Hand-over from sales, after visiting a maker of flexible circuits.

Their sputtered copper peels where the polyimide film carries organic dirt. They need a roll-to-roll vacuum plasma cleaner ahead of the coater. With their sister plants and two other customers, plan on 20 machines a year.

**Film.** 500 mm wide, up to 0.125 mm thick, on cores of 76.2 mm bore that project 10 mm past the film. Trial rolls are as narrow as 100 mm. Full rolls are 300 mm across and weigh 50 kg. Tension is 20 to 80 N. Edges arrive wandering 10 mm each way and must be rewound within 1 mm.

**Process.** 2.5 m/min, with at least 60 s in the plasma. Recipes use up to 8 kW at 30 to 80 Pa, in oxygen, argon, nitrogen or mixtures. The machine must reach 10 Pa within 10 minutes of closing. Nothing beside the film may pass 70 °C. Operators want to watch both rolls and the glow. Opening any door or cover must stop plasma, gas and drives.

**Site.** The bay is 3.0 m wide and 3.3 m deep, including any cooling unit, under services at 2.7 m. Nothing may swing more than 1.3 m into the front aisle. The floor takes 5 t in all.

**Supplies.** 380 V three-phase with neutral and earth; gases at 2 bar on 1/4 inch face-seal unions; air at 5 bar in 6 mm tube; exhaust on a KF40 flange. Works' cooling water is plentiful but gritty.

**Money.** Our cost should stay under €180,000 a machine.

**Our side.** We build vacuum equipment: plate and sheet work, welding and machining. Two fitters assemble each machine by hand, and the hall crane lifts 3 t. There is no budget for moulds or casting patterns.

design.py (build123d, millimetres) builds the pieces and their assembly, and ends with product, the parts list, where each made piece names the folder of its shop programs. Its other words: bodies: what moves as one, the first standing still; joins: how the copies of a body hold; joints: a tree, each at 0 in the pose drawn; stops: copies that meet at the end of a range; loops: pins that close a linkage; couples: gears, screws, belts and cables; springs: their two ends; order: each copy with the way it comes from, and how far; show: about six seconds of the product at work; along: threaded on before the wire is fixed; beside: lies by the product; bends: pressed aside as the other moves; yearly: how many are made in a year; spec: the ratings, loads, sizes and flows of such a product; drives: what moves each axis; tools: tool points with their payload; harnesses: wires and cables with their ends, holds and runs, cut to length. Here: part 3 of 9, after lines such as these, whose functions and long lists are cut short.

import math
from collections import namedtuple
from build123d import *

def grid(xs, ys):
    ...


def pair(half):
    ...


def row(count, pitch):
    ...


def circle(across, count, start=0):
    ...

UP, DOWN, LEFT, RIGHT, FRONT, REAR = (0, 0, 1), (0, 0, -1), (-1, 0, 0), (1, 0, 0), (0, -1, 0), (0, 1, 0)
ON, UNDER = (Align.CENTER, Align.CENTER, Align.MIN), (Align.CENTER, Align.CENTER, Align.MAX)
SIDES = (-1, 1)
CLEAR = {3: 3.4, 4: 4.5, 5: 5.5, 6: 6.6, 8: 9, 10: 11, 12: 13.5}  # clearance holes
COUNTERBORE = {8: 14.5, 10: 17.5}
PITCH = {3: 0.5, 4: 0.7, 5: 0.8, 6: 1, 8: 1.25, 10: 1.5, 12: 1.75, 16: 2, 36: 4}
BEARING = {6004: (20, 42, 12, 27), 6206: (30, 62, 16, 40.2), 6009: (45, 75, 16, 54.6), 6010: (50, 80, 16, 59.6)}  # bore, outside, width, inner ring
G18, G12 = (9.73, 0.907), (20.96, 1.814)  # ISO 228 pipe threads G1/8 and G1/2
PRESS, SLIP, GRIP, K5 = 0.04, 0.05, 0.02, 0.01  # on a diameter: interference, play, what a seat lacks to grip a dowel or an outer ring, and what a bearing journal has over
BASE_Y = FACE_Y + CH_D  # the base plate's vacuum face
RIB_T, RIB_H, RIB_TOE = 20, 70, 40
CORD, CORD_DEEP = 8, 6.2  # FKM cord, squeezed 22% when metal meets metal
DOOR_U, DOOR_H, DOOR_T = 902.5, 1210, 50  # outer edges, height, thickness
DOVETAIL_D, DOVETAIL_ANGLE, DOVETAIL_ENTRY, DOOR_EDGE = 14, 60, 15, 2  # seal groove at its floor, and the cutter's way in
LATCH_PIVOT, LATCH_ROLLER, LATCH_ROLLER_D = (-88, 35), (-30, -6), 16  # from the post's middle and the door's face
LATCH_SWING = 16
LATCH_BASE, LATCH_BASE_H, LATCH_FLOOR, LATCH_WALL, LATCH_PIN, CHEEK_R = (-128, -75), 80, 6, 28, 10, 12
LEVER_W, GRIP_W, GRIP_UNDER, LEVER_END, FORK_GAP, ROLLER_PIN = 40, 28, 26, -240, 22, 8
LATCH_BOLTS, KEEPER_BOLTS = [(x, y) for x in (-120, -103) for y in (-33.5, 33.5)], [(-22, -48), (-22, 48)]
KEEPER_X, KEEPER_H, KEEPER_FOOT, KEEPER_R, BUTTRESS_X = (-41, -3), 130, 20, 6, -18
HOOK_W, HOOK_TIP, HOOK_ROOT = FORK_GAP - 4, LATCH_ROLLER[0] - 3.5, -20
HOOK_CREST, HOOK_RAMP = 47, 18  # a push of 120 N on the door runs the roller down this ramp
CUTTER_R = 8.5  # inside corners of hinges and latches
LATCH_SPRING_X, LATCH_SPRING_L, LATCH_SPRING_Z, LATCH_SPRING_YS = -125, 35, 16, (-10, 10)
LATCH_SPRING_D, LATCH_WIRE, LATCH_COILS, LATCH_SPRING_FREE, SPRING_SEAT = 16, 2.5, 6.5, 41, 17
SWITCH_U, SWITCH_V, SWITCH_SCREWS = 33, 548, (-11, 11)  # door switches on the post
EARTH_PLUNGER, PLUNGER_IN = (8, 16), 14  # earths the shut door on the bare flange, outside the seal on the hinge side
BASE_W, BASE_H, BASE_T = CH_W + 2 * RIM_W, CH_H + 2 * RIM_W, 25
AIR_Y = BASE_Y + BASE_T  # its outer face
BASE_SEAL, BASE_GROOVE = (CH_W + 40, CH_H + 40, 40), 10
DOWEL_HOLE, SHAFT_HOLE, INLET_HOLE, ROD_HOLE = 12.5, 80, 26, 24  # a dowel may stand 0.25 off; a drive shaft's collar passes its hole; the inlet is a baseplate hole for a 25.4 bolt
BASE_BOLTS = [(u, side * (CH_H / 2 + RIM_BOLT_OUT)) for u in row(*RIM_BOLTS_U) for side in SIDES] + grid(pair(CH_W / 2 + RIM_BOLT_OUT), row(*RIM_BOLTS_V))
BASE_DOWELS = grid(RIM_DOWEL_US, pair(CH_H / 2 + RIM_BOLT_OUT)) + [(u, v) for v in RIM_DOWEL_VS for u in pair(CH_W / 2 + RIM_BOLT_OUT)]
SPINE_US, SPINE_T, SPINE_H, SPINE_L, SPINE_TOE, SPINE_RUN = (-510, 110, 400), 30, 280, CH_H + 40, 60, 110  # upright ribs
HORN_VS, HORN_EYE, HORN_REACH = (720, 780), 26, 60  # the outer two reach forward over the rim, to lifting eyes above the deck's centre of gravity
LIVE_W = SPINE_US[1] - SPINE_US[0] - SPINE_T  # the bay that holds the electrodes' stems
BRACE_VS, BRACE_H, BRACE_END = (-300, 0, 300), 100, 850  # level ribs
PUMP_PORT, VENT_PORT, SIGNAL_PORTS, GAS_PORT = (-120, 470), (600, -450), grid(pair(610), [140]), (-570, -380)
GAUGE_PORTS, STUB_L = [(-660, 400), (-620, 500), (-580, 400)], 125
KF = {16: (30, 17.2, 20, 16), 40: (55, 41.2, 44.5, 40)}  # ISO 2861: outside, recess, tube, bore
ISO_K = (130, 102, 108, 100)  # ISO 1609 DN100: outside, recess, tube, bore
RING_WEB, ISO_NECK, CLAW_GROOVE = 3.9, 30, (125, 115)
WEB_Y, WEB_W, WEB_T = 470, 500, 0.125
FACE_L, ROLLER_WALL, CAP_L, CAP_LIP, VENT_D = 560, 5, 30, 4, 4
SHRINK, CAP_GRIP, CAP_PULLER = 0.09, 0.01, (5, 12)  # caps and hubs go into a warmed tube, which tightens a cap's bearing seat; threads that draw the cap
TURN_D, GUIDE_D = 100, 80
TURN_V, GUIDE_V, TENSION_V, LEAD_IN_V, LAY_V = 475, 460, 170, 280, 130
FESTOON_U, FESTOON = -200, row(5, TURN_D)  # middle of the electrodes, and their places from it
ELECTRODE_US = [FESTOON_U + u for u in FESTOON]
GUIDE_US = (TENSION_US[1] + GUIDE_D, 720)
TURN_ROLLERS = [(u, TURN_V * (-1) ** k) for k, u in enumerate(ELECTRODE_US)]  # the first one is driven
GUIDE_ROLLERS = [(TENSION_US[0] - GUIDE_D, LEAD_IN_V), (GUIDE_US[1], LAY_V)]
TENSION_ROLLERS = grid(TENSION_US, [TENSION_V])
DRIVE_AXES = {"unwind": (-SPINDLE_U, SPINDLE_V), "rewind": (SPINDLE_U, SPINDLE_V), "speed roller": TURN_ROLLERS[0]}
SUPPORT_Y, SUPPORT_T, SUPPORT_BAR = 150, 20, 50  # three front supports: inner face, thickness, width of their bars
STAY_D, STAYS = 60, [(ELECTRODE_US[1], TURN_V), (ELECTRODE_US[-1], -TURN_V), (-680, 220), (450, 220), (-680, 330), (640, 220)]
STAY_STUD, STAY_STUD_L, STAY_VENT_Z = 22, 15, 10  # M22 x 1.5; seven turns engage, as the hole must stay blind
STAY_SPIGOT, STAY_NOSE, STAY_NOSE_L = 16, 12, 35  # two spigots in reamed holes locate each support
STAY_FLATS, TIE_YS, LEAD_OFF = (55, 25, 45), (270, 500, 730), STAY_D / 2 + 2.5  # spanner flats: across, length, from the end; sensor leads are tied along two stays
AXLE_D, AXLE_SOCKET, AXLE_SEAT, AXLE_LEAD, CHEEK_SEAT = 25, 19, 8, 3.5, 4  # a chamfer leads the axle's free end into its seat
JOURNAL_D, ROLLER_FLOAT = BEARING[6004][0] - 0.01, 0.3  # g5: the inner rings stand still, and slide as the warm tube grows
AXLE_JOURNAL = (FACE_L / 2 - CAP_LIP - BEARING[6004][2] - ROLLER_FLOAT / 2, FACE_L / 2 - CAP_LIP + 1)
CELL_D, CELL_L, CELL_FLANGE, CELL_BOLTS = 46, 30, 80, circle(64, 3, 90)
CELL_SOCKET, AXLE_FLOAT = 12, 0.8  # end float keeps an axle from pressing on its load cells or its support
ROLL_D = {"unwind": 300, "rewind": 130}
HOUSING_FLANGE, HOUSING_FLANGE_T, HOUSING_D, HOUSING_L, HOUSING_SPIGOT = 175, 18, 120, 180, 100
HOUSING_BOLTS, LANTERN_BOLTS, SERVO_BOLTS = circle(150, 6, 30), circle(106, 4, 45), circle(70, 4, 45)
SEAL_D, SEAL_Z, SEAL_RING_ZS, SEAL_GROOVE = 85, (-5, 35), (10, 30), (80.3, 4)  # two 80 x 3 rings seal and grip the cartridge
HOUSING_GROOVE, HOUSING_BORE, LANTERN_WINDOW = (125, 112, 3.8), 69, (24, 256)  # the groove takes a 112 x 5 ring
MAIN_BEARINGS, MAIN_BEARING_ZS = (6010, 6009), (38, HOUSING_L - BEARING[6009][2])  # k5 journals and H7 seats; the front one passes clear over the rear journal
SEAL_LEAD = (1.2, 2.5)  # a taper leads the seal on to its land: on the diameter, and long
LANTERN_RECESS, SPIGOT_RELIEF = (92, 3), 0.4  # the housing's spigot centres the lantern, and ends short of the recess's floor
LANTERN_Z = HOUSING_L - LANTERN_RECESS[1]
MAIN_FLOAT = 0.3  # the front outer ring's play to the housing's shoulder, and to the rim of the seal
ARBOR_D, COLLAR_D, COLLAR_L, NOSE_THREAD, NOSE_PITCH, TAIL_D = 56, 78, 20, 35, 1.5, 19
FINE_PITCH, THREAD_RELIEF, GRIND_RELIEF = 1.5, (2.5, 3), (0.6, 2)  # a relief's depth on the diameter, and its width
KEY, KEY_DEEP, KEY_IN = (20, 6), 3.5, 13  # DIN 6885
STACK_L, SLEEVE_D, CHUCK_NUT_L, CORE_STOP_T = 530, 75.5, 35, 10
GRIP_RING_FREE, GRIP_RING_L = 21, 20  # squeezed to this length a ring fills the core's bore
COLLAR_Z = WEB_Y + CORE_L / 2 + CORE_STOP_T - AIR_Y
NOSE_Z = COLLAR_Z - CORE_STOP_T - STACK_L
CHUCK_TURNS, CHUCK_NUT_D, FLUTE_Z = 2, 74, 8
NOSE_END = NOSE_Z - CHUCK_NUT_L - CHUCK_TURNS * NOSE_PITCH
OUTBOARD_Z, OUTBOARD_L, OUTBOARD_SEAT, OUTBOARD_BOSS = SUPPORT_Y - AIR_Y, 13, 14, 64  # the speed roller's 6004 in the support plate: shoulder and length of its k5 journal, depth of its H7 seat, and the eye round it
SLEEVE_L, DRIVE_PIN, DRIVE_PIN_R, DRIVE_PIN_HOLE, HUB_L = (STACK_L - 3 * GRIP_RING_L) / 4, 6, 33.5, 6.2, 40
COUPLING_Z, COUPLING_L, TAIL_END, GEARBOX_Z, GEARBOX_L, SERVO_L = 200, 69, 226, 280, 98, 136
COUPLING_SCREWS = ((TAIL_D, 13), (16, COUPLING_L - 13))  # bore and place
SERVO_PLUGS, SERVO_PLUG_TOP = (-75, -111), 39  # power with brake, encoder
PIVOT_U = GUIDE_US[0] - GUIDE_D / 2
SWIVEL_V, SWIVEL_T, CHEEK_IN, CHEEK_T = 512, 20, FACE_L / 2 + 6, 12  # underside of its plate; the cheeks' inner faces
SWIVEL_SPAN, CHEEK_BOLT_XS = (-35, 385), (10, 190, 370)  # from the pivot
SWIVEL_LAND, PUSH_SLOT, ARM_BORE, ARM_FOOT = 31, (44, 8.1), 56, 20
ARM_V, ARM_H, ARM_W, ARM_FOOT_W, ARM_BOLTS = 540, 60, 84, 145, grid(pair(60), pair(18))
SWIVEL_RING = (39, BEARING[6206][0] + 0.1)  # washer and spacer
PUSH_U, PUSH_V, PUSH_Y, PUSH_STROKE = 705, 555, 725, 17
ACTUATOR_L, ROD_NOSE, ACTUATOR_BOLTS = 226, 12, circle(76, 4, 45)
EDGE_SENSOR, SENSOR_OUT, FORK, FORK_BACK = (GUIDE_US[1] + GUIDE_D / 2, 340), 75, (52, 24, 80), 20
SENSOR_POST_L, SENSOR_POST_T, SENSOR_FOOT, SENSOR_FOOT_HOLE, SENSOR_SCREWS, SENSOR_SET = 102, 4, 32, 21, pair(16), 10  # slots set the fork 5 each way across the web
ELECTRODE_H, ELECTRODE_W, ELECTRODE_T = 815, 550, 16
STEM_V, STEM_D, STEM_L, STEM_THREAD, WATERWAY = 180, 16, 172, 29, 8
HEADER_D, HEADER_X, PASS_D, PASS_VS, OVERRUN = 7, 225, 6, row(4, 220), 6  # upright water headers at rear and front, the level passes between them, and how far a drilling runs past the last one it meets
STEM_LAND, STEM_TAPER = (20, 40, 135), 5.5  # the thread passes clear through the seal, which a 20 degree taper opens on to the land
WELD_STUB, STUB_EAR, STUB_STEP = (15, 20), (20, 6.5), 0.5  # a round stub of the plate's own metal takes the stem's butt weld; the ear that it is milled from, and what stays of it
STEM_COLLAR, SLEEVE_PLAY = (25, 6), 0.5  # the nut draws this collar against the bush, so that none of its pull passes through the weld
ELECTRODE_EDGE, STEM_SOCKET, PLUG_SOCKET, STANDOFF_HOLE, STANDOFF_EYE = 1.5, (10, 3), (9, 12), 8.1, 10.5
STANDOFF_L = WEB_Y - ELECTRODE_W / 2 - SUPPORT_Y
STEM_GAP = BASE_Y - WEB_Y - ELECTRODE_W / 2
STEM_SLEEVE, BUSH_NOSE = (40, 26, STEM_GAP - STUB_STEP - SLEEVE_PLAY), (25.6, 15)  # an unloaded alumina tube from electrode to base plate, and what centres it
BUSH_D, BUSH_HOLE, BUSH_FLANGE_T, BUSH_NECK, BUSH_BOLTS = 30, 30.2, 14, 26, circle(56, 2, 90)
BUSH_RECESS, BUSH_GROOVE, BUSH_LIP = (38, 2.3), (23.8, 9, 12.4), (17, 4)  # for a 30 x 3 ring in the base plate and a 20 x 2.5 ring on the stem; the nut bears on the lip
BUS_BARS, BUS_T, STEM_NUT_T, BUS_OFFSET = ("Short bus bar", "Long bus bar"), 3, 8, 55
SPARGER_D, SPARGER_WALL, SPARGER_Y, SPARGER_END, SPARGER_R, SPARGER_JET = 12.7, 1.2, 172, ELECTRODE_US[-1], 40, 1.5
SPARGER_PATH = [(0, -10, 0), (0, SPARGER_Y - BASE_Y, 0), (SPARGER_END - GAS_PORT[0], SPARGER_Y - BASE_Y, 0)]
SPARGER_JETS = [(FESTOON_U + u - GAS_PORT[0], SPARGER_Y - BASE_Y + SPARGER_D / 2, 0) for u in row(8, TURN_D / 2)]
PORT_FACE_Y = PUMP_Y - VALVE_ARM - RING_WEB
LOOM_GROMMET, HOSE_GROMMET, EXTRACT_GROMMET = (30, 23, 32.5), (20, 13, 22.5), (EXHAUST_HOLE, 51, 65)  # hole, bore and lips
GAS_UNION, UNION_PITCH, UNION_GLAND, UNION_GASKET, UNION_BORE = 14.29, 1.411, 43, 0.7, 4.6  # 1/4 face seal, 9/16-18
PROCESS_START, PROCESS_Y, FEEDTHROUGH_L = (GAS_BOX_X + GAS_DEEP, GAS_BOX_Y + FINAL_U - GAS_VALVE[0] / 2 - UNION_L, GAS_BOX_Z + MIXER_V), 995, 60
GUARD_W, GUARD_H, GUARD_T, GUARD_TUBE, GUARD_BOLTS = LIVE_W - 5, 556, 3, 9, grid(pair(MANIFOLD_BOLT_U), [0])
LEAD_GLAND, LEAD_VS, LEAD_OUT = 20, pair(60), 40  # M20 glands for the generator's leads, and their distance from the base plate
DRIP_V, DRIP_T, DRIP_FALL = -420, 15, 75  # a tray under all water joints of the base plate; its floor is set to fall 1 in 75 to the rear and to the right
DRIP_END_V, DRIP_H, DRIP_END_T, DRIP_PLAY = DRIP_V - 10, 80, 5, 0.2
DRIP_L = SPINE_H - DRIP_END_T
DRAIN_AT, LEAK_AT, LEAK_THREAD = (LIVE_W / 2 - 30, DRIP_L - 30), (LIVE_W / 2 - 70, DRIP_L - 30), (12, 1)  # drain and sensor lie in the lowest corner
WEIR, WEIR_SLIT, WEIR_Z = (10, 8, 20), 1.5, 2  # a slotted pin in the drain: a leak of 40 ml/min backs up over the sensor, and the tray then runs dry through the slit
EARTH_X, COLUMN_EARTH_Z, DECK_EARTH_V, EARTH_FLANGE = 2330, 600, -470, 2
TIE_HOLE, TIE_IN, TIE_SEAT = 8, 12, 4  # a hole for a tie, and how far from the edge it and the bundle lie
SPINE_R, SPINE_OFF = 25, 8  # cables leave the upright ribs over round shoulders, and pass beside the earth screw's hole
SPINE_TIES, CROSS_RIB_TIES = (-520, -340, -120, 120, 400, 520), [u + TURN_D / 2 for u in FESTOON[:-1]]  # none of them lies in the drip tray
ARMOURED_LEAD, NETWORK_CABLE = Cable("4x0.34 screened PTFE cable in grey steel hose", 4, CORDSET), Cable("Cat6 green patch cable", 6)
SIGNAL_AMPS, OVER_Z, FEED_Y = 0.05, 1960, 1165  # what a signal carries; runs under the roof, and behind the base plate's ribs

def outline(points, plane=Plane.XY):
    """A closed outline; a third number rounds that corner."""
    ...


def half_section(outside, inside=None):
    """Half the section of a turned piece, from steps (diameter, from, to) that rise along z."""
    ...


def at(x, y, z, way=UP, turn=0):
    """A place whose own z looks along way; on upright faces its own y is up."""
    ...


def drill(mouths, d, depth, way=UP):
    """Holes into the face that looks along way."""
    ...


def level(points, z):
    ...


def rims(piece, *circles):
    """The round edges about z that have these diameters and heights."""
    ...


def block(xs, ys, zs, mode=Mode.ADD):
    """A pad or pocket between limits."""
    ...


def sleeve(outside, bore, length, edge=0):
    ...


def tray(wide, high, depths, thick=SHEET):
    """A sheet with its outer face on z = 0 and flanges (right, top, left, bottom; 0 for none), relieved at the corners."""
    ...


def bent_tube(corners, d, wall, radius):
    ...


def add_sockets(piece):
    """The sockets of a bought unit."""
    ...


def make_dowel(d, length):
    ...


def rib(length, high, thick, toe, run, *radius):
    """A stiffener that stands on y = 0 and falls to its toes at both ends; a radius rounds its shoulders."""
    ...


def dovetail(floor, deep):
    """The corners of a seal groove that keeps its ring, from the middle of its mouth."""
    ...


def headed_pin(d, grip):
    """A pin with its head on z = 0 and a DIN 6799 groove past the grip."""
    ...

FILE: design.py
def make_latch_lever():
    """The springs bear on its heel; its sole lands on the base's floor when it is pulled open."""
    (px, pz), (rx, rz), swing = LATCH_PIVOT, LATCH_ROLLER, math.radians(LATCH_SWING)
    heel, top = LATCH_SPRING_X + LATCH_SPRING_L - 2, pz + CHEEK_R
    sole = [(px + (pz - LATCH_FLOOR - (pz - z) * math.cos(swing)) / math.sin(swing), z) for z in (9, 11)]
    with BuildPart() as lever:
        extrude(outline([(LEVER_END, GRIP_UNDER, 3), (LEVER_END + 12, GRIP_UNDER, 3), (LEVER_END + 22, pz - 1, CUTTER_R), (-140, pz - 1, 20), (-125, pz - 6), (heel, pz - 6, CUTTER_R),
                         (heel, 9), *sole, (sole[1][0], pz - 10, CUTTER_R), (rx - 7, pz - 10, CUTTER_R), (rx - 7, rz - 7, 6), (rx + 7, rz - 7, 6), (rx + 7, pz + 2, 10),
                         (px + 14, top, 20), (LEVER_END + 4, top, 14)], Plane.XZ), LEVER_W / 2, both=True)
        for side in SIDES:
            extrude(outline([(LEVER_END, side * GRIP_W / 2), (-140, side * GRIP_W / 2, CUTTER_R), (-130, side * LEVER_W / 2), (LEVER_END, side * LEVER_W / 2)]), top, dir=UP, mode=Mode.SUBTRACT)
        extrude(outline([(rx - 22, -FORK_GAP / 2, CUTTER_R), (0, -FORK_GAP / 2), (0, FORK_GAP / 2), (rx - 22, FORK_GAP / 2, CUTTER_R)]), top, both=True, mode=Mode.SUBTRACT)
        drill([(px, LEVER_W / 2, pz)], LATCH_PIN, LEVER_W, REAR)
        drill([(rx, LEVER_W / 2, rz)], ROLLER_PIN - GRIP, LEVER_W, REAR)
        drill([(heel - 10, y, LATCH_SPRING_Z) for y in LATCH_SPRING_YS], SPRING_SEAT, 12, LEFT)
    return lever.part


def make_latch_roller():
    return sleeve(LATCH_ROLLER_D, ROLLER_PIN + 0.1, FORK_GAP - 0.4, 0.5)


def make_latch_spring():
    return sleeve(LATCH_SPRING_D, LATCH_SPRING_D - 2 * LATCH_WIRE, LATCH_SPRING_L)


def make_latch_pin():
    return headed_pin(LATCH_PIN, LEVER_W + 14)


def make_latch_keeper():
    """The closing door's roller rides down the ramp and round the tip; the springs then lift it under the hook, and draw the door to its seal."""
    brow = HOOK_TIP + (HOOK_CREST - LATCH_ROLLER[1] - LATCH_ROLLER_D / 2) * math.tan(math.radians(HOOK_RAMP))
    under, foot, back = LATCH_ROLLER[1] + LATCH_ROLLER_D / 2, KEEPER_FOOT - DOOR_T, KEEPER_X[1]
    flank = [(45, foot - 5), (45, foot), (33, foot, CUTTER_R), (24, HOOK_ROOT, 6), (HOOK_W / 2, HOOK_ROOT, CUTTER_R), (HOOK_W / 2, HOOK_ROOT + 10)]
    with BuildPart() as keeper:
        block(KEEPER_X, pair(KEEPER_H / 2), (-DOOR_T, foot))
        fillet(keeper.edges().filter_by(Axis.Z), KEEPER_R)
        extrude(outline(flank + [(-y, *rest) for y, *rest in flank[::-1]], Plane.YZ.offset(back)), back - BUTTRESS_X, dir=LEFT)
        extrude(outline([(back, HOOK_ROOT), (back, HOOK_CREST, 6), (brow, HOOK_CREST, 2), (HOOK_TIP, under, 1.5), (BUTTRESS_X, under),
                         (BUTTRESS_X, HOOK_ROOT)], Plane.XZ), HOOK_W / 2, both=True)
        with Locations(*level(KEEPER_BOLTS, foot)):
            CounterBoreHole(CLEAR[8] / 2, COUNTERBORE[8] / 2, 9)
    return keeper.part


def make_earth_plunger():
    d, length = EARTH_PLUNGER
    with BuildPart() as plunger:
        revolve(half_section([(3.5, 0, 0.5), (d, 0.5, 0.5 + length)]), Axis.Z)
        block(pair(0.6), (2.2, d), (0.5, 2), Mode.SUBTRACT)
        block(pair(0.6), (-d, -2.2), (0.5, 2), Mode.SUBTRACT)
    return plunger.part


def make_door_switch():
    with BuildPart() as switch:
        extrude(outline([(-7, 0), (7, 0), (7, 26, 6), (-7, 26, 6)], Plane.XZ), 18, both=True)
        with Locations(*level(grid([0], SWITCH_SCREWS), 26)):
            CounterBoreHole(CLEAR[3] / 2, 3, 12)
    return switch.part


# ---------------------------------------------------------------- Base plate: its vacuum face lies on z = 0

def seal_run(across, along):
    """One side of the seal groove: a dovetail that keeps the ring, between the cutter's ways in and out, and the plain bend after it."""
    corner, half = BASE_SEAL[2], BASE_GROOVE / 2
    reach = along / 2 - corner
    end = Plane((across / 2, reach, 0), RIGHT, REAR)
    with BuildPart() as groove:
        extrude(outline(dovetail(DOVETAIL_D, CORD_DEEP), end), 2 * reach, dir=FRONT)
        revolve(outline([(-half, 0), (half, 0), (half, CORD_DEEP), (-half, CORD_DEEP)], end), Axis((across / 2 - corner, reach, 0), UP), 90)
        with Locations(*grid([across / 2], pair(reach))):
            Cylinder(DOVETAIL_ENTRY / 2, CORD_DEEP, align=UNDER)
    return groove.part


def make_base_plate():
    def about(centres, pattern, z):
        return [(u + x, v + y, z) for u, v in centres for x, y in pattern]

    stems, drives = grid(ELECTRODE_US, pair(STEM_V)), list(DRIVE_AXES.values())
    grooves = [Rot(0, 0, 90 * k) * seal_run(BASE_SEAL[k % 2], BASE_SEAL[1 - k % 2]) for k in range(4)]
    with BuildPart() as plate:
        Box(BASE_W, BASE_H, BASE_T, align=UNDER)
        add(grooves, mode=Mode.SUBTRACT)
        for d, points in ((CLEAR[12], BASE_BOLTS), (DOWEL_HOLE, BASE_DOWELS), (SHAFT_HOLE, drives), (BUSH_HOLE, stems), (ISO_K[2], [PUMP_PORT]), (KF[16][2], GAUGE_PORTS),
                          (KF[40][2], [VENT_PORT, *SIGNAL_PORTS]), (INLET_HOLE, [GAS_PORT]), (ROD_HOLE, [(PUSH_U, PUSH_V)])):
            drill(level(points, 0), d, BASE_T)
        drill(level(TURN_ROLLERS[1:] + GUIDE_ROLLERS, 0), BEARING[6004][0], AXLE_SOCKET)
        for d, mouths in ((STAY_STUD, level(STAYS, 0)), (5, about([EDGE_SENSOR], grid(SENSOR_SCREWS, [FORK[1] / 2 + SENSOR_FOOT_HOLE]), 0)),
                          (5, about(TENSION_ROLLERS, CELL_BOLTS, 0)), (8, about([(PIVOT_U, ARM_V + ARM_H / 2)], ARM_BOLTS, 0))):
            drill(mouths, d, min(2.5 * d, 19))  # blind, so that no thread leaks
        drill(level(drives, -BASE_T), HOUSING_SPIGOT, -SEAL_Z[0], DOWN)
        drill(level(stems, -BASE_T), *BUSH_RECESS, DOWN)
        for d, centres, pattern in ((10, drives, HOUSING_BOLTS), (5, stems, BUSH_BOLTS), (6, [(PUSH_U, PUSH_V)], ACTUATOR_BOLTS)):
            drill(about(centres, pattern, -BASE_T), d, 17, DOWN)
    return plate.part


def make_spine_rib():
    (low, high), end = HORN_VS, SPINE_L / 2
    tip = -HORN_REACH - (high - low) / 2
    with BuildPart() as plate:
        add(rib(SPINE_L, SPINE_H, SPINE_T, SPINE_TOE, SPINE_RUN, SPINE_R))
        extrude(outline([(end, 0), (low, 0, 10), (low, tip, 20), (high, tip, 20), (high, SPINE_TOE, 40), (end, SPINE_TOE)]), SPINE_T / 2, both=True)
        drill([((low + high) / 2, -HORN_REACH, SPINE_T / 2)], HORN_EYE, SPINE_T)
        drill([(DECK_EARTH_V, SPINE_H, -SPINE_OFF)], 6, 14, REAR)
        drill(level(grid(SPINE_TIES, [SPINE_H - TIE_IN]), SPINE_T / 2), TIE_HOLE, SPINE_T)
    return plate.part


def make_middle_spine():
    """The generator's leads pass through it into the live bay, on an upright wall high above the drip tray."""
    with BuildPart() as plate:
        add(rib(SPINE_L, SPINE_H, SPINE_T, SPINE_TOE, SPINE_RUN, SPINE_R))
        drill(level(grid(LEAD_VS, [LEAD_OUT]), SPINE_T / 2), LEAD_GLAND, SPINE_T)
        drill(level(grid(SPINE_TIES, [SPINE_H - TIE_IN]), SPINE_T / 2), TIE_HOLE, SPINE_T)
    return plate.part


def make_cross_rib():
    with BuildPart() as plate:
        block(pair(LIVE_W / 2), (0, SPINE_H), pair(RIB_T / 2))
        drill(level(grid(CROSS_RIB_TIES, [SPINE_H - TIE_IN]), RIB_T / 2), TIE_HOLE, RIB_T)
    return plate.part


def make_middle_brace():
    with BuildPart() as plate:
        block(pair(LIVE_W / 2), (0, BRACE_H), pair(RIB_T / 2))
        drill([(u, BRACE_H, 0) for u, _ in GUARD_BOLTS], 6, 18, REAR)
    return plate.part


def make_outer_brace(spine):
    length = BRACE_END - abs(spine) - SPINE_T / 2
    with BuildPart() as plate:
        extrude(outline([(0, 0), (length, 0), (length, 35), (length - 150, BRACE_H), (0, BRACE_H)]), RIB_T / 2, both=True)
    return plate.part


def make_hose_stay():
    """Stands out along y from its weld."""
    eye = FEED_Y - AIR_Y - SPINE_H
    with BuildPart() as plate:
        extrude(outline([(-25, 0), (25, 0), (25, eye + 18, 15), (-25, eye + 18, 15)]), GUARD_T, dir=DOWN)
        drill([(0, eye, 0)], HOSE_GROMMET[0], GUARD_T)
    return plate.part


def make_drip_tray():
    """The floor, with its underside on z = 0; the base plate, two upright ribs and a welded end are the walls. The drain's fitting ends 3 under its surface."""
    with BuildPart() as floor:
        block(pair(LIVE_W / 2 - DRIP_PLAY), (0, DRIP_L - DRIP_PLAY), (0, DRIP_T))
        for d, place in ((G12[0], DRAIN_AT), (LEAK_THREAD[0], LEAK_AT)):
            drill([(*place, 0)], d, DRIP_T, DOWN)
    return floor.part


def make_drip_tray_end():
    with BuildPart() as plate:
        block(pair(LIVE_W / 2), (0, DRIP_H), (0, DRIP_END_T))
    return plate.part


def make_drain_weir():
    with BuildPart() as pin:
        add(sleeve(*WEIR))
        block((0, WEIR[0]), pair(WEIR_SLIT / 2), (0, WEIR[2]), Mode.SUBTRACT)
    return pin.part


def kf_port(size, length):
    """A KF flange (ISO 2861) with its face on z = 0 and its tube up to length."""
    outside, recess, tube, bore = (d / 2 for d in KF[size])
    back = 3 + (outside - tube) * math.tan(math.radians(15))
    with BuildPart() as port:
        revolve(outline([(bore, 2.5), (recess, 2.5), (recess, 0), (outside, 0), (outside, 3), (tube, back), (tube, length), (bore, length)], Plane.XZ), Axis.Z)
    return port.part


def iso_port(length):
    """An ISO-K100 flange (ISO 1609) with its claw groove, its face on z = 0."""
    outside, recess, tube, bore = ISO_K
    with BuildPart() as port:
        revolve(half_section([(outside, 0, 12), (tube, 12, length)], [(recess, 0, 4.5), (bore, 4.5, length)]), Axis.Z)
        revolve(half_section([(CLAW_GROOVE[0], 10, 12)], [(CLAW_GROOVE[1], 10, 12)]), Axis.Z, mode=Mode.SUBTRACT)
    return port.part


def make_port_tube():
    return sleeve(*ISO_K[2:], PORT_FACE_Y - ISO_NECK - BASE_Y)


# ---------------------------------------------------------------- Drive units: z runs rearward from the base plate's outer face

def make_bearing_housing():
    """Both outer rings slip in: the lantern clamps the rear one on its shoulder, and the front one floats."""
    start, (front, rear), (_, race, wide, _) = SEAL_Z[0] + 0.5, MAIN_BEARING_ZS, BEARING[6010]
    end = HOUSING_L - SPIGOT_RELIEF
    with BuildPart() as housing:
        revolve(half_section([(HOUSING_SPIGOT - SLIP, start, 0), (HOUSING_FLANGE, 0, HOUSING_FLANGE_T), (HOUSING_D, HOUSING_FLANGE_T, LANTERN_Z), (LANTERN_RECESS[0] - SLIP, LANTERN_Z, end)],
                             [(SEAL_D, start, SEAL_Z[1]), (race, SEAL_Z[1], front + wide + MAIN_FLOAT), (HOUSING_BORE, front + wide + MAIN_FLOAT, rear), (BEARING[6009][1], rear, end)]), Axis.Z)
        chamfer(rims(housing, (SEAL_D, start)), 1.5)
        chamfer(rims(housing, (race, SEAL_Z[1]), (BEARING[6009][1], end), (HOUSING_SPIGOT - SLIP, start), (HOUSING_FLANGE, 0), (HOUSING_FLANGE, HOUSING_FLANGE_T)), 1)
        chamfer(rims(housing, (LANTERN_RECESS[0] - SLIP, end)), 0.5)
        add(sleeve(*HOUSING_GROOVE), mode=Mode.SUBTRACT)
        drill(level(HOUSING_BOLTS, HOUSING_FLANGE_T), CLEAR[10], HOUSING_FLANGE_T)
        drill(level(LANTERN_BOLTS, LANTERN_Z), 6, 18)
    return housing.part


def make_fluid_seal():
    root, wide = SEAL_GROOVE
    with BuildPart() as cartridge:
        add(sleeve(SEAL_D - SLIP, ARBOR_D + 0.2, SEAL_Z[1] - SEAL_Z[0]))
        add(sleeve(BEARING[6010][1] - 1, BEARING[6010][1] - 7, MAIN_BEARING_ZS[0] - MAIN_FLOAT - SEAL_Z[0]))
        for z in SEAL_RING_ZS:
            revolve(half_section([(SEAL_D, z - wide / 2, z + wide / 2)], [(root, z - wide / 2, z + wide / 2)]), Axis.Z, mode=Mode.SUBTRACT)
    return cartridge.part


def stepped(start, *steps):
    """Steps (diameter, from, to) from a list of diameters and their ends."""
    return [(d, low, high) for low, (d, high) in zip([start] + [end for _, end in steps], steps)]


def make_drive_shaft(outboard=False):
    """The speed roller's shaft has an outboard journal before its nose; the thread in its end draws the bearing on."""
    (seat, _, wide, _), small, (front, rear), (under, relief) = BEARING[6010], BEARING[6009][0], MAIN_BEARING_ZS, THREAD_RELIEF
    arbor = stepped(NOSE_END, (NOSE_THREAD, NOSE_Z + 3), (NOSE_THREAD - under, NOSE_Z + 3 + relief), (ARBOR_D - SLIP, COLLAR_Z), (COLLAR_D, COLLAR_Z + COLLAR_L), (ARBOR_D, front - SEAL_LEAD[1]))
    journals = stepped(front, (ARBOR_D - SEAL_LEAD[0], front), (seat - GRIND_RELIEF[0], front + GRIND_RELIEF[1]), (seat + K5, front + wide + 2), (seat - 0.2, rear - 6), (small + K5, HOUSING_L - 2),
                       (small - under, HOUSING_L - 2 + relief), (small, HOUSING_L + 16), (TAIL_D, TAIL_END))
    bore, end = BEARING[6004][0], OUTBOARD_Z - OUTBOARD_L if outboard else NOSE_END
    tip = stepped(end, (bore + K5, OUTBOARD_Z - GRIND_RELIEF[1]), (bore - GRIND_RELIEF[0], OUTBOARD_Z), (AXLE_D, NOSE_END))
    with BuildPart() as shaft:
        revolve(half_section(tip * outboard + arbor + journals), Axis.Z)
        chamfer(rims(shaft, *[(bore + K5, end)] * outboard, (NOSE_THREAD, NOSE_END), (ARBOR_D - SLIP, NOSE_Z + 3 + relief), (seat - 0.2, rear - 6), (small, HOUSING_L + 16), (TAIL_D, TAIL_END)), 1)
        drill([(DRIVE_PIN_R, 0, COLLAR_Z)], DRIVE_PIN - GRIP, COLLAR_L, DOWN)
        drill([(0, 0, end)], 8, 22, DOWN)
        with BuildSketch(Plane.XZ.offset(KEY_DEEP - TAIL_D / 2)):
            with Locations((0, TAIL_END - KEY_IN)):
                SlotOverall(*KEY, rotation=90)
        extrude(amount=-KEY[1], mode=Mode.SUBTRACT)
    return shaft.part


def make_speed_roller_shaft():
    return make_drive_shaft(outboard=True)


def make_shaft_key():
    with BuildPart() as key:
        with BuildSketch(Plane.XZ):
            SlotOverall(*KEY, rotation=90)
        extrude(amount=-KEY[1])
    return key.part


def make_bearing_spacer():
    return sleeve(57, BEARING[6010][0] + 0.1, MAIN_BEARING_ZS[1] - MAIN_BEARING_ZS[0] - BEARING[6010][2])


def make_coupling():
    with BuildPart() as coupling:
        revolve(half_section([(55, 0, 26), (48, 26, COUPLING_L - 26), (55, COUPLING_L - 26, COUPLING_L)], [(TAIL_D, 0, 28), (40, 28, COUPLING_L - 28), (16, COUPLING_L - 28, COUPLING_L)]), Axis.Z)
        block(pair(3), (0, 12.3), (0, 28), Mode.SUBTRACT)
        block(pair(2.5), (0, 10.3), (COUPLING_L - 28, COUPLING_L), Mode.SUBTRACT)
        drill([(27.5, 0, z) for _, z in COUPLING_SCREWS], 6, 22, RIGHT)
    return coupling.part


def make_motor_lantern():
    start = LANTERN_Z
    with BuildPart() as lantern:
        revolve(half_section([(HOUSING_D, start, start + 12), (90, start + 12, GEARBOX_Z)],
                             [(LANTERN_RECESS[0], start, HOUSING_L), (HOUSING_BORE, HOUSING_L, COUPLING_Z), (59, COUPLING_Z, GEARBOX_Z - 8), (50, GEARBOX_Z - 8, GEARBOX_Z)]), Axis.Z)
        drill(level(LANTERN_BOLTS, start + 12), CLEAR[6], 12)
        drill(level(SERVO_BOLTS, GEARBOX_Z), 5, 14)
        drill([(45, 0, LANTERN_WINDOW[1])], LANTERN_WINDOW[0], 90, RIGHT)  # reaches the coupling's set screw
    return lantern.part


def make_gearbox_case():
    with BuildPart() as case:
        for zs in ((-6, 0), (-GEARBOX_L, 18.5 - GEARBOX_L)):
            block(pair(30), pair(30), zs)
        chamfer(case.edges().filter_by(Axis.Z), 3)
        revolve(half_section([(59, -GEARBOX_L, 0), (50, 0, 7)]), Axis.Z)
        revolve(half_section([(50, -GEARBOX_L, 5 - GEARBOX_L), (20, 5 - GEARBOX_L, 7.8 - GEARBOX_L), (25.4, 7.8 - GEARBOX_L, 34.2 - GEARBOX_L), (16.2, 34.2 - GEARBOX_L, 7)]), Axis.Z, mode=Mode.SUBTRACT)
        drill(level(SERVO_BOLTS, 0), CLEAR[5], 6)
        drill(level(SERVO_BOLTS, -GEARBOX_L), 5, 10, DOWN)
    return case.part


def keyed_shaft(d, back, end):
    with BuildPart() as shaft:
        revolve(half_section([(d, back, end)]), Axis.Z)
        chamfer(shaft.edges().sort_by(Axis.Z)[-1], 0.6)
        block(pair(2.5), (0, d / 2 + 2), (end - 21, end - 3))
    return shaft.part


def make_gearbox_hub():
    start, floor = 8 - GEARBOX_L, 32 - GEARBOX_L
    with BuildPart() as hub:
        revolve(half_section([(25.2, start, floor + 2), (12, floor + 2, -18.2)], [(14, start, floor), (0, floor, -18.2)]), Axis.Z)
        block(pair(2.5), (0, 9.3), (start, floor), Mode.SUBTRACT)
    return hub.part


def make_servo_case():
    with BuildPart() as case:
        Box(60, 60, SERVO_L - 17, align=UNDER)
        chamfer(case.edges().filter_by(Axis.Z), 3.6)
        drill(level(SERVO_BOLTS, -7.5), 11, SERVO_L)
        block(pair(28), pair(28), (-SERVO_L, 17 - SERVO_L))  # encoder cover
        Cylinder(25, 3, align=ON)
        drill(level(SERVO_BOLTS, 0), CLEAR[5], 7.5)
        with Locations(*[(0, SERVO_PLUG_TOP - 9, z) for z in SERVO_PLUGS]):
            Box(18, 18, 11)
        drill([(0, 0, 3)], 14.2, 105.2)
    return case.part


def make_core_stop():
    with BuildPart() as stop:
        add(sleeve(100, ARBOR_D, CORE_STOP_T, 0.5))
        drill([(DRIVE_PIN_R, 0, CORE_STOP_T)], DRIVE_PIN_HOLE, CORE_STOP_T)
    return stop.part


def make_chuck_sleeve():
    """Centres a 3 inch core."""
    return sleeve(SLEEVE_D, ARBOR_D + 0.1, SLEEVE_L, 0.5)


def make_grip_ring():
    return sleeve(SLEEVE_D, ARBOR_D, GRIP_RING_FREE)


def make_chuck_nut():
    with BuildPart() as nut:
        add(sleeve(CHUCK_NUT_D, NOSE_THREAD, CHUCK_NUT_L))
        chamfer(nut.edges().group_by(Axis.Z)[-1].sort_by(SortBy.RADIUS)[-1], 4)  # leads the core on
        drill(level(circle(80, 6, 30), CHUCK_NUT_L), 20, CHUCK_NUT_L - FLUTE_Z)  # flutes for fingers and hook spanner
    return nut.part


def make_nose_washer():
    """Keeps the slackened chuck nut on its thread."""
    return sleeve(46, CLEAR[8], 5)


def make_hub_washer():
    return sleeve(76, NOSE_THREAD + 0.5, 5)


def make_web():
    """The film from roll to roll; a positive radius is wrapped anticlockwise."""
    guide, turn = GUIDE_D / 2, TURN_D / 2
    wheels = [(DRIVE_AXES["unwind"], ROLL_D["unwind"] / 2), (GUIDE_ROLLERS[0], -guide), (TENSION_ROLLERS[0], guide), *[(p, math.copysign(turn, -p[1])) for p in TURN_ROLLERS],
              (TENSION_ROLLERS[1], guide), *[(p, -guide) for p in grid(GUIDE_US, [GUIDE_V]) + GUIDE_ROLLERS[1:]], (DRIVE_AXES["rewind"], ROLL_D["rewind"] / 2)]
    with BuildPart() as web:
        with BuildSketch():
            with BuildLine():
                ends = []
                for side in SIDES:
                    rims = [(Vector(p), r + (math.copysign(1, r) + side) * WEB_T / 2) for p, r in wheels]
                    spans = []
                    for (a, ra), (b, rb) in zip(rims, rims[1:]):
                        normal = (b - a).normalized().rotate(Axis.Z, -90 - math.degrees(math.asin((rb - ra) / (b - a).length)))
                        spans.append(Line(a + normal * ra, b + normal * rb))
                    for before, after in zip(spans, spans[1:]):
                        TangentArc(before @ 1, after @ 0, tangent=before % 1)
                    ends.append((spans[0] @ 0, spans[-1] @ 1))
                for end in zip(*ends):
                    Line(*end)
            make_face()
        extrude(amount=WEB_W / 2, both=True)
    return web.part


# ---------------------------------------------------------------- Rollers: z runs rearward from the middle of the web

def roller_tube(d):
    half, seat = FACE_L / 2, d - 2 * ROLLER_WALL + 1
    with BuildPart() as tube:
        revolve(half_section([(d, -half, half)], [(seat, -half, CAP_L - half), (seat - 1, CAP_L - half, half - CAP_L), (seat, half - CAP_L, half)]), Axis.Z)
        chamfer(tube.edges().filter_by(GeomType.CIRCLE).group_by(SortBy.RADIUS)[-1], 1)
    return tube.part


def cap_vents(d):
    return level(circle((d + 32) / 2, 2, 90), 0)


def roller_cap(d):
    """Its lip, on z = 0, keeps the bearing in and the plasma off it."""
    with BuildPart() as cap:
        revolve(half_section([(d - 2 * ROLLER_WALL + 1 + SHRINK, 0, CAP_L)], [(21, 0, CAP_LIP - 1), (36, CAP_LIP - 1, CAP_LIP), (BEARING[6004][1] - CAP_GRIP, CAP_LIP, CAP_L)]), Axis.Z)
        chamfer(cap.edges().group_by(Axis.Z)[-1], 1)
        for size, depth in ((CAP_PULLER[0] - PITCH[CAP_PULLER[0]], CAP_L), CAP_PULLER):
            drill(cap_vents(d), size, depth, DOWN)
    return cap.part


def make_turn_roller_tube():
    return roller_tube(TURN_D)


def make_guide_roller_tube():
    return roller_tube(GUIDE_D)


def make_turn_roller_cap():
    return roller_cap(TURN_D)


def make_guide_roller_cap():
    return roller_cap(GUIDE_D)


def make_speed_roller_tube():
    deep = (FACE_L - STACK_L - CORE_STOP_T) / 2 + HUB_L
    with BuildPart() as tube:
        add(roller_tube(TURN_D))
        for way in (UP, DOWN):
            drill([(0, 0, way[2] * FACE_L / 2)], TURN_D - 2 * ROLLER_WALL + 1, deep, way)
    return tube.part


def make_speed_roller_hub():
    with BuildPart() as hub:
        add(sleeve(TURN_D - 2 * ROLLER_WALL + 1 + SHRINK, ARBOR_D, HUB_L))
        chamfer(hub.edges().group_by(Axis.Z)[-1], 1)
        drill([(DRIVE_PIN_R, 0, HUB_L), (-COLLAR_D / 2, 0, HUB_L)], DRIVE_PIN_HOLE, HUB_L)  # drive pin and vent
    return hub.part


def axle(front, rear, tapped, lead=1):
    d, (shoulder, seat), (under, relief) = BEARING[6004][0], AXLE_JOURNAL, GRIND_RELIEF
    with BuildPart() as bar:
        revolve(half_section(stepped(front, (d - SLIP, -seat), (JOURNAL_D, -shoulder - relief), (d - under, -shoulder), (AXLE_D, shoulder),
                                     (d - under, shoulder + relief), (JOURNAL_D, seat), (d - SLIP, rear))), Axis.Z)
        chamfer(rims(bar, (d - SLIP, front)), lead)
        chamfer(rims(bar, (d - SLIP, rear)), 1)
        for z, way in ((front, DOWN), (rear, UP))[:tapped]:
            drill([(0, 0, z)], 8, 20, way)
    return bar.part

def make_idler_axle():
    return axle(SUPPORT_Y - AXLE_SEAT - WEB_Y, BASE_Y + AXLE_SOCKET - AXLE_FLOAT - WEB_Y, 1, AXLE_LEAD)


def make_tension_axle():
    short = CELL_L - CELL_SOCKET + AXLE_FLOAT / 2
    return axle(SUPPORT_Y + short - WEB_Y, BASE_Y - short - WEB_Y, 0)


def make_steering_axle():
    return axle(-CHEEK_IN - CHEEK_SEAT, CHEEK_IN + CHEEK_SEAT, 2)


def make_load_cell():
    with BuildPart() as cell:
        revolve(half_section([(CELL_FLANGE, 0, 8), (CELL_D, 8, CELL_L)], [(0, 0, CELL_L - CELL_SOCKET), (20, CELL_L - CELL_SOCKET, CELL_L)]), Axis.Z)
        drill(level(CELL_BOLTS, 8), CLEAR[5], 8)
    return cell.part


def make_stay():
    length, (across, flat, back), (under, relief) = BASE_Y - SUPPORT_Y, STAY_FLATS, THREAD_RELIEF
    spigot = length + SUPPORT_T - 1
    with BuildPart() as stay:
        revolve(half_section(stepped(-STAY_STUD_L, (STAY_STUD, -relief), (STAY_STUD - under, 0), (STAY_D, length), (STAY_SPIGOT - GRIP, spigot),
                                     (STAY_NOSE - under, spigot + relief), (STAY_NOSE, length + STAY_NOSE_L))), Axis.Z)
        chamfer(rims(stay, (STAY_STUD, -STAY_STUD_L), (STAY_D, length), (STAY_SPIGOT - GRIP, spigot), (STAY_NOSE, length + STAY_NOSE_L)), 1)
        for side in SIDES:
            block((side * across / 2, side * STAY_D), pair(STAY_D), (length - back - flat, length - back), Mode.SUBTRACT)
        drill([(0, 0, -STAY_STUD_L)], VENT_D, STAY_STUD_L + STAY_VENT_Z + 2, DOWN)  # vents the blind thread
        drill([(0, STAY_D / 2, STAY_VENT_Z)], VENT_D, STAY_D / 2 + VENT_D, REAR)
    return stay.part


def make_cable_tie():
    with BuildPart() as tie:
        with BuildSketch():
            for more, mode in ((0.3, Mode.ADD), (0, Mode.SUBTRACT)):
                Circle(STAY_D / 2 + more, mode=mode)
                with Locations((LEAD_OFF, 0)):
                    Circle(ARMOURED_LEAD.d / 2 + more, mode=mode)
        extrude(amount=2.3, both=True)
        block((-STAY_D / 2 - 4, -STAY_D / 2 - 0.1), pair(5), pair(3))
    return tie.part


def front_support(bars, stays, idlers, cells=()):
    """Bars from point to point that carry the rollers' front ends on two stays, and come out through a doorway. The inner face lies on z = 0."""
    with BuildPart() as plate:
        with BuildSketch():
            for start, end in bars:
                SlotCenterPoint((Vector(start) + Vector(end)) / 2, end, SUPPORT_BAR)
            for cell in cells:
                with Locations(cell):
                    Circle(CELL_FLANGE / 2)
        extrude(amount=SUPPORT_T)
        drill(level(idlers, 0), BEARING[6004][0], AXLE_SEAT, DOWN)
        drill(level(idlers, SUPPORT_T), CLEAR[8], SUPPORT_T)
        drill(level(stays, SUPPORT_T), STAY_SPIGOT, SUPPORT_T)
        for u, v in cells:
            drill([(u + x, v + y, SUPPORT_T) for x, y in CELL_BOLTS], 5, SUPPORT_T)
    return plate.part


def make_support_plate():
    """An open frame: a hand reaches every lane and roller through it. The electrodes hang on their stems, so the standoffs have play here."""
    uprights = [u for u, _ in STAYS[:2]]
    bars = [grid(uprights, [v]) for v in pair(TURN_V)] + [grid([u], pair(TURN_V)) for u in uprights] + [grid(ELECTRODE_US[::4], [0])]
    with BuildPart() as plate:
        add(front_support(bars + [(STAYS[0], TURN_ROLLERS[0])], STAYS[:2], TURN_ROLLERS[1:]))
        with Locations(TURN_ROLLERS[0]):
            Cylinder(OUTBOARD_BOSS / 2, SUPPORT_T, align=ON)
        for d, depth in ((BEARING[6004][1], OUTBOARD_SEAT), (CLEAR[8], SUPPORT_T)):  # the speed roller's bearing floats in a vented seat
            drill(level(TURN_ROLLERS[:1], 0), d, depth, DOWN)
        drill(level(grid(ELECTRODE_US, [0]), SUPPORT_T), STANDOFF_EYE, SUPPORT_T)
        drill([(SPARGER_END, GAS_PORT[1], SUPPORT_T)], CLEAR[6], SUPPORT_T)
    return plate.part


def make_unwind_bracket():
    return front_support([(end, GUIDE_ROLLERS[0]) for end in STAYS[2::2] + TENSION_ROLLERS[:1]], STAYS[2::2], GUIDE_ROLLERS[:1], TENSION_ROLLERS[:1])


def make_rewind_bracket():
    chain = TENSION_ROLLERS[1:] + STAYS[3::2] + GUIDE_ROLLERS[1:]
    return front_support(zip(chain, chain[1:]), STAYS[3::2], GUIDE_ROLLERS[1:], TENSION_ROLLERS[1:])


# ---------------------------------------------------------------- Edge guide: about its upright pivot

def make_guide_arm():
    reach, (_, race, wide, _) = BASE_Y - WEB_Y, BEARING[6206]
    flank = [(ARM_W / 2, -45, 35), (ARM_W / 2, reach - ARM_FOOT, 10.5), (ARM_FOOT_W / 2, reach - ARM_FOOT), (ARM_FOOT_W / 2, reach)]
    with BuildPart() as arm:
        extrude(outline(flank + [(-x, *rest) for x, *rest in flank[::-1]]), ARM_H, dir=UP)
        revolve(half_section([(race - GRIP, 0, wide), (ARM_BORE, wide, ARM_H - wide), (race - GRIP, ARM_H - wide, ARM_H)]), Axis.Z, mode=Mode.SUBTRACT)
        drill([(x, reach, ARM_H / 2 + z) for x, z in ARM_BOLTS], CLEAR[8], ARM_FOOT, REAR)
    return arm.part


def make_swivel_plate():
    with BuildPart() as plate:
        block(SWIVEL_SPAN, pair(CHEEK_IN + CHEEK_T), (0, SWIVEL_T))
        drill([(0, 0, SWIVEL_T)], SWIVEL_LAND, SWIVEL_T)
        drill(level(grid(CHEEK_BOLT_XS, pair(CHEEK_IN + CHEEK_T / 2)), SWIVEL_T), CLEAR[5], SWIVEL_T)
        with BuildSketch():
            with Locations((PUSH_U - PIVOT_U, PUSH_Y - WEB_Y)):
                SlotOverall(*PUSH_SLOT)
        extrude(amount=SWIVEL_T, mode=Mode.SUBTRACT)
    return plate.part


def make_swivel_cheek():
    """Hangs from y = 0, midway between the two rollers, its inner face on z = 0."""
    axles, drop = row(2, GUIDE_US[1] - GUIDE_US[0]), GUIDE_V - SWIVEL_V
    half = axles[1] + 45
    with BuildPart() as cheek:
        extrude(outline([(-half, 0), (-half, drop - 25, 25), (half, drop - 25, 25), (half, 0)]), CHEEK_T, dir=UP)
        drill(level(grid(axles, [drop]), 0), 20, CHEEK_SEAT, DOWN)
        drill(level(grid(axles, [drop]), CHEEK_T), CLEAR[8], CHEEK_T)
        drill([(PIVOT_U + x - sum(GUIDE_US) / 2, 0, CHEEK_T / 2) for x in CHEEK_BOLT_XS], 5, 18, REAR)
    return cheek.part


def make_swivel_pin():
    d, top, (under, relief) = BEARING[6206][0], ARM_V + ARM_H - SWIVEL_V, THREAD_RELIEF
    with BuildPart() as pin:
        revolve(half_section(stepped(-6, (50, 0), (SWIVEL_LAND + PRESS, SWIVEL_T - 0.5), (d + K5, top - 2), (d - under, top - 2 + relief), (d, top + 14))), Axis.Z)
        chamfer([pin.edges().sort_by(Axis.Z)[k] for k in (0, -1)], 1)
    return pin.part


def make_swivel_washer():
    return sleeve(*SWIVEL_RING, ARM_V - SWIVEL_V - SWIVEL_T)


def make_swivel_spacer():
    return sleeve(*SWIVEL_RING, ARM_H - 2 * BEARING[6206][2])


def make_actuator_case():
    with BuildPart() as case:
        revolve(half_section([(92, 0, 12), (58, 12, 170)], [(16.2, 0, 100 + PUSH_STROKE), (0, 100 + PUSH_STROKE, 170)]), Axis.Z)
        block(pair(28.5), pair(28.5), (170, ACTUATOR_L))  # stepper motor
        revolve(half_section([(44, 0, 2.3)], [(36, 0, 2.3)]), Axis.Z, mode=Mode.SUBTRACT)
        drill(level(ACTUATOR_BOLTS, 12), CLEAR[6], 12)
        add_sockets("Actuator case")
    return case.part


def make_actuator_rod():
    with BuildPart() as rod:
        revolve(half_section([(16, PUSH_Y - AIR_Y - ROD_NOSE, 100)]), Axis.Z)
        drill([(0, 8, PUSH_Y - AIR_Y)], 8, 16, REAR)
        drill([(0, 0, PUSH_Y - AIR_Y - ROD_NOSE)], 6, ROD_NOSE, DOWN)
    return rod.part


def make_sensor_post():
    """An angle with two screws in its foot and two in the fork, which so stands square across the web. The fork lies on z = 0."""
    with BuildPart() as post:
        add(tray(FORK[0], SENSOR_POST_L, (0, 0, 0, SENSOR_FOOT), SENSOR_POST_T))
        drill([(x, -SENSOR_POST_L / 2, -SENSOR_FOOT_HOLE) for x in SENSOR_SCREWS], CLEAR[5], SENSOR_POST_T, FRONT)
        with BuildSketch():
            with Locations(*grid(SENSOR_SCREWS, [SENSOR_OUT + FORK_BACK / 2 - SENSOR_POST_L / 2])):
                SlotCenterToCenter(SENSOR_SET, CLEAR[5], rotation=90)
        extrude(amount=-SENSOR_POST_T, mode=Mode.SUBTRACT)
    return post.part


def make_edge_sensor():
    _, thick, length = FORK
    with BuildPart() as fork:
        Box(*FORK, align=ON)
        block(pair(12), pair(thick / 2), (FORK_BACK, length), Mode.SUBTRACT)
        drill([(x, thick / 2, FORK_BACK / 2) for x in SENSOR_SCREWS], 5, 10, REAR)
    return fork.part


# ---------------------------------------------------------------- Electrodes and gas sparger

def electrode_blank():
    """As the router leaves it, with an ear for each stub."""
    back, top, (wide, root) = ELECTRODE_W / 2, ELECTRODE_H / 2, STUB_EAR
    tip = back + WELD_STUB[1] + 3
    ears = [corner for v in pair(STEM_V) for corner in ((back, v - wide / 2, root), (tip, v - wide / 2, 3), (tip, v + wide / 2, 3), (back, v + wide / 2, root))]
    with BuildPart() as plate:
        extrude(outline([(-back, -top, 25), (back, -top, 25), *ears, (back, top, 25), (-back, top, 25)]), ELECTRODE_T / 2, both=True)
        fillet(plate.edges().group_by(Axis.Z)[0] + plate.edges().group_by(Axis.Z)[-1], ELECTRODE_EDGE)
    return plate.part


def plugged_drillings():
    """The four passes, the front header and the two rear ones, each as its mouths, the way that these look, its diameter and its depth."""
    back, top, (lowest, low, *_) = ELECTRODE_W / 2, ELECTRODE_H / 2, PASS_VS
    return [(level(grid([back], PASS_VS), 0), RIGHT, PASS_D, back + HEADER_X + OVERRUN), ([(-HEADER_X, top, 0)], REAR, HEADER_D, top - lowest + OVERRUN),
            *[([(HEADER_X, way[1] * top, 0)], way, HEADER_D, top + low + OVERRUN) for way in (REAR, FRONT)]]


def make_electrode():
    """Water enters by the lower stem, runs forward in the two lower passes, rises in the front header and returns in the two upper passes to the other stem."""
    back, (stub, reach) = ELECTRODE_W / 2, WELD_STUB
    with BuildPart() as plate:
        add(electrode_blank())
        block((back + STUB_STEP, ELECTRODE_W), pair(ELECTRODE_H), pair(ELECTRODE_T), Mode.SUBTRACT)
        with Locations(*[at(back + STUB_STEP, v, 0, RIGHT) for v in pair(STEM_V)]):
            Cylinder(stub / 2, reach - STUB_STEP, align=ON)
        for d, depth in ((WATERWAY, back + reach - HEADER_X + OVERRUN), STEM_SOCKET):
            drill([(back + reach, v, 0) for v in pair(STEM_V)], d, depth, RIGHT)
        for mouths, way, *bore in plugged_drillings():
            for d, depth in (bore, PLUG_SOCKET):
                drill(mouths, d, depth, way)
        drill([(-back, 0, 0)], STANDOFF_HOLE, 14, LEFT)
    return plate.part


def make_electrode_stem(stock=0):
    """z runs from the electrode's edge. Its spigot centres it and backs the weld's root; stock stays on land and collar until both stems are welded on."""
    (spigot, deep), (stub, weld), (land, start, end), (collar, thick), seat = STEM_SOCKET, WELD_STUB, STEM_LAND, STEM_COLLAR, STEM_GAP - BUSH_NOSE[1]
    steps = stepped(weld - deep, (spigot - SLIP, weld), (stub, start), (land, seat - thick), (collar, seat + stock), (land + 2 * stock, end - 2 * stock * STEM_TAPER / (land - STEM_D)))
    with BuildPart() as stem:
        revolve(half_section(steps + [(STEM_D, end + STEM_TAPER, STEM_L)], stepped(weld - deep, (WATERWAY, STEM_L - 10), (G18[0], STEM_L))), Axis.Z)
        chamfer(rims(stem, (STEM_D, STEM_L)), 1)
    return stem.part


def make_electrode_plug():
    return make_dowel(PLUG_SOCKET[0] - SLIP, PLUG_SOCKET[1])


def make_feedthrough_bush():
    """Insulates and seals the stem in the base plate. Its nose lies 15 deep in the alumina sleeve, behind a gap too narrow for the glow."""
    (nose, nose_l), (lip, lip_l), bore = BUSH_NOSE, BUSH_LIP, STEM_LAND[0] + 0.1
    tip = -BASE_T - nose_l
    with BuildPart() as bush:
        revolve(half_section(stepped(tip, (nose, 1 - BASE_T), (BUSH_D, 0), (68, BUSH_FLANGE_T), (BUSH_D, BUSH_NECK)),
                             stepped(tip, (bore, BUSH_GROOVE[1]), BUSH_GROOVE[::2], (bore, BUSH_NECK - lip_l), (lip, BUSH_NECK))), Axis.Z)
        chamfer(rims(bush, (nose, tip), (bore, tip)), 0.3)
        drill(level(BUSH_BOLTS, BUSH_FLANGE_T), CLEAR[5], BUSH_FLANGE_T)
    return bush.part


def make_standoff():
    with BuildPart() as post:
        revolve(half_section([(8, -12, 0), (20, 0, STANDOFF_L), (8, STANDOFF_L, STANDOFF_L + 12)]), Axis.Z)
        chamfer(rims(post, (8, -12), (8, STANDOFF_L + 12)), 1.5)
    return post.part


def bus_bar(stems):
    """A comb whose back passes clear of the other pole's stems."""
    with BuildPart() as bar:
        with BuildSketch():
            with Locations((0, BUS_OFFSET)):
                RectangleRounded(stems[-1] - stems[0] + 32, 30, 4)
            with Locations(*grid(stems, [BUS_OFFSET / 2 - 4])):
                SlotCenterToCenter(BUS_OFFSET - 8, 32, rotation=90)
        extrude(amount=BUS_T)
        drill(level(grid(stems, [0]), BUS_T), STEM_D + 1.5, BUS_T)
        drill([(TURN_D / 2, BUS_OFFSET, BUS_T)], CLEAR[8], BUS_T)  # for the generator's cable lug
    return bar.part


def make_long_bus_bar():
    return bus_bar(FESTOON[::2])


def make_short_bus_bar():
    return bus_bar(FESTOON[1::2])


def make_sparger():
    """Runs forward from its fitting, then across in front of the electrodes, and blows into each gap."""
    with BuildPart() as tube:
        add(bent_tube(SPARGER_PATH, SPARGER_D, SPARGER_WALL, SPARGER_R))
        drill([(x, y + 1, z) for x, y, z in SPARGER_JETS], SPARGER_JET, SPARGER_D / 2, REAR)
    return tube.part


def make_sparger_block():
    with BuildPart() as end:
        block(pair(10), (SUPPORT_Y - SPARGER_Y, 12), pair(10))
        drill([(-10, 0, 0)], SPARGER_D + 0.1, 10, LEFT)
        drill([(0, SUPPORT_Y - SPARGER_Y, 0)], 6, 13, FRONT)
    return end.part


def make_gas_feedthrough():
    with BuildPart() as fitting:
        revolve(half_section([(24, -34, -12), (52, -12, 0), (25.4, 0, 45), (GAS_UNION, 45, FEEDTHROUGH_L)], [(SPARGER_D, -34, -10), (UNION_BORE, -10, FEEDTHROUGH_L)]), Axis.Z)
        revolve(half_section([(44, -2.3, 0)], [(36, -2.3, 0)]), Axis.Z, mode=Mode.SUBTRACT)
    return fitting.part
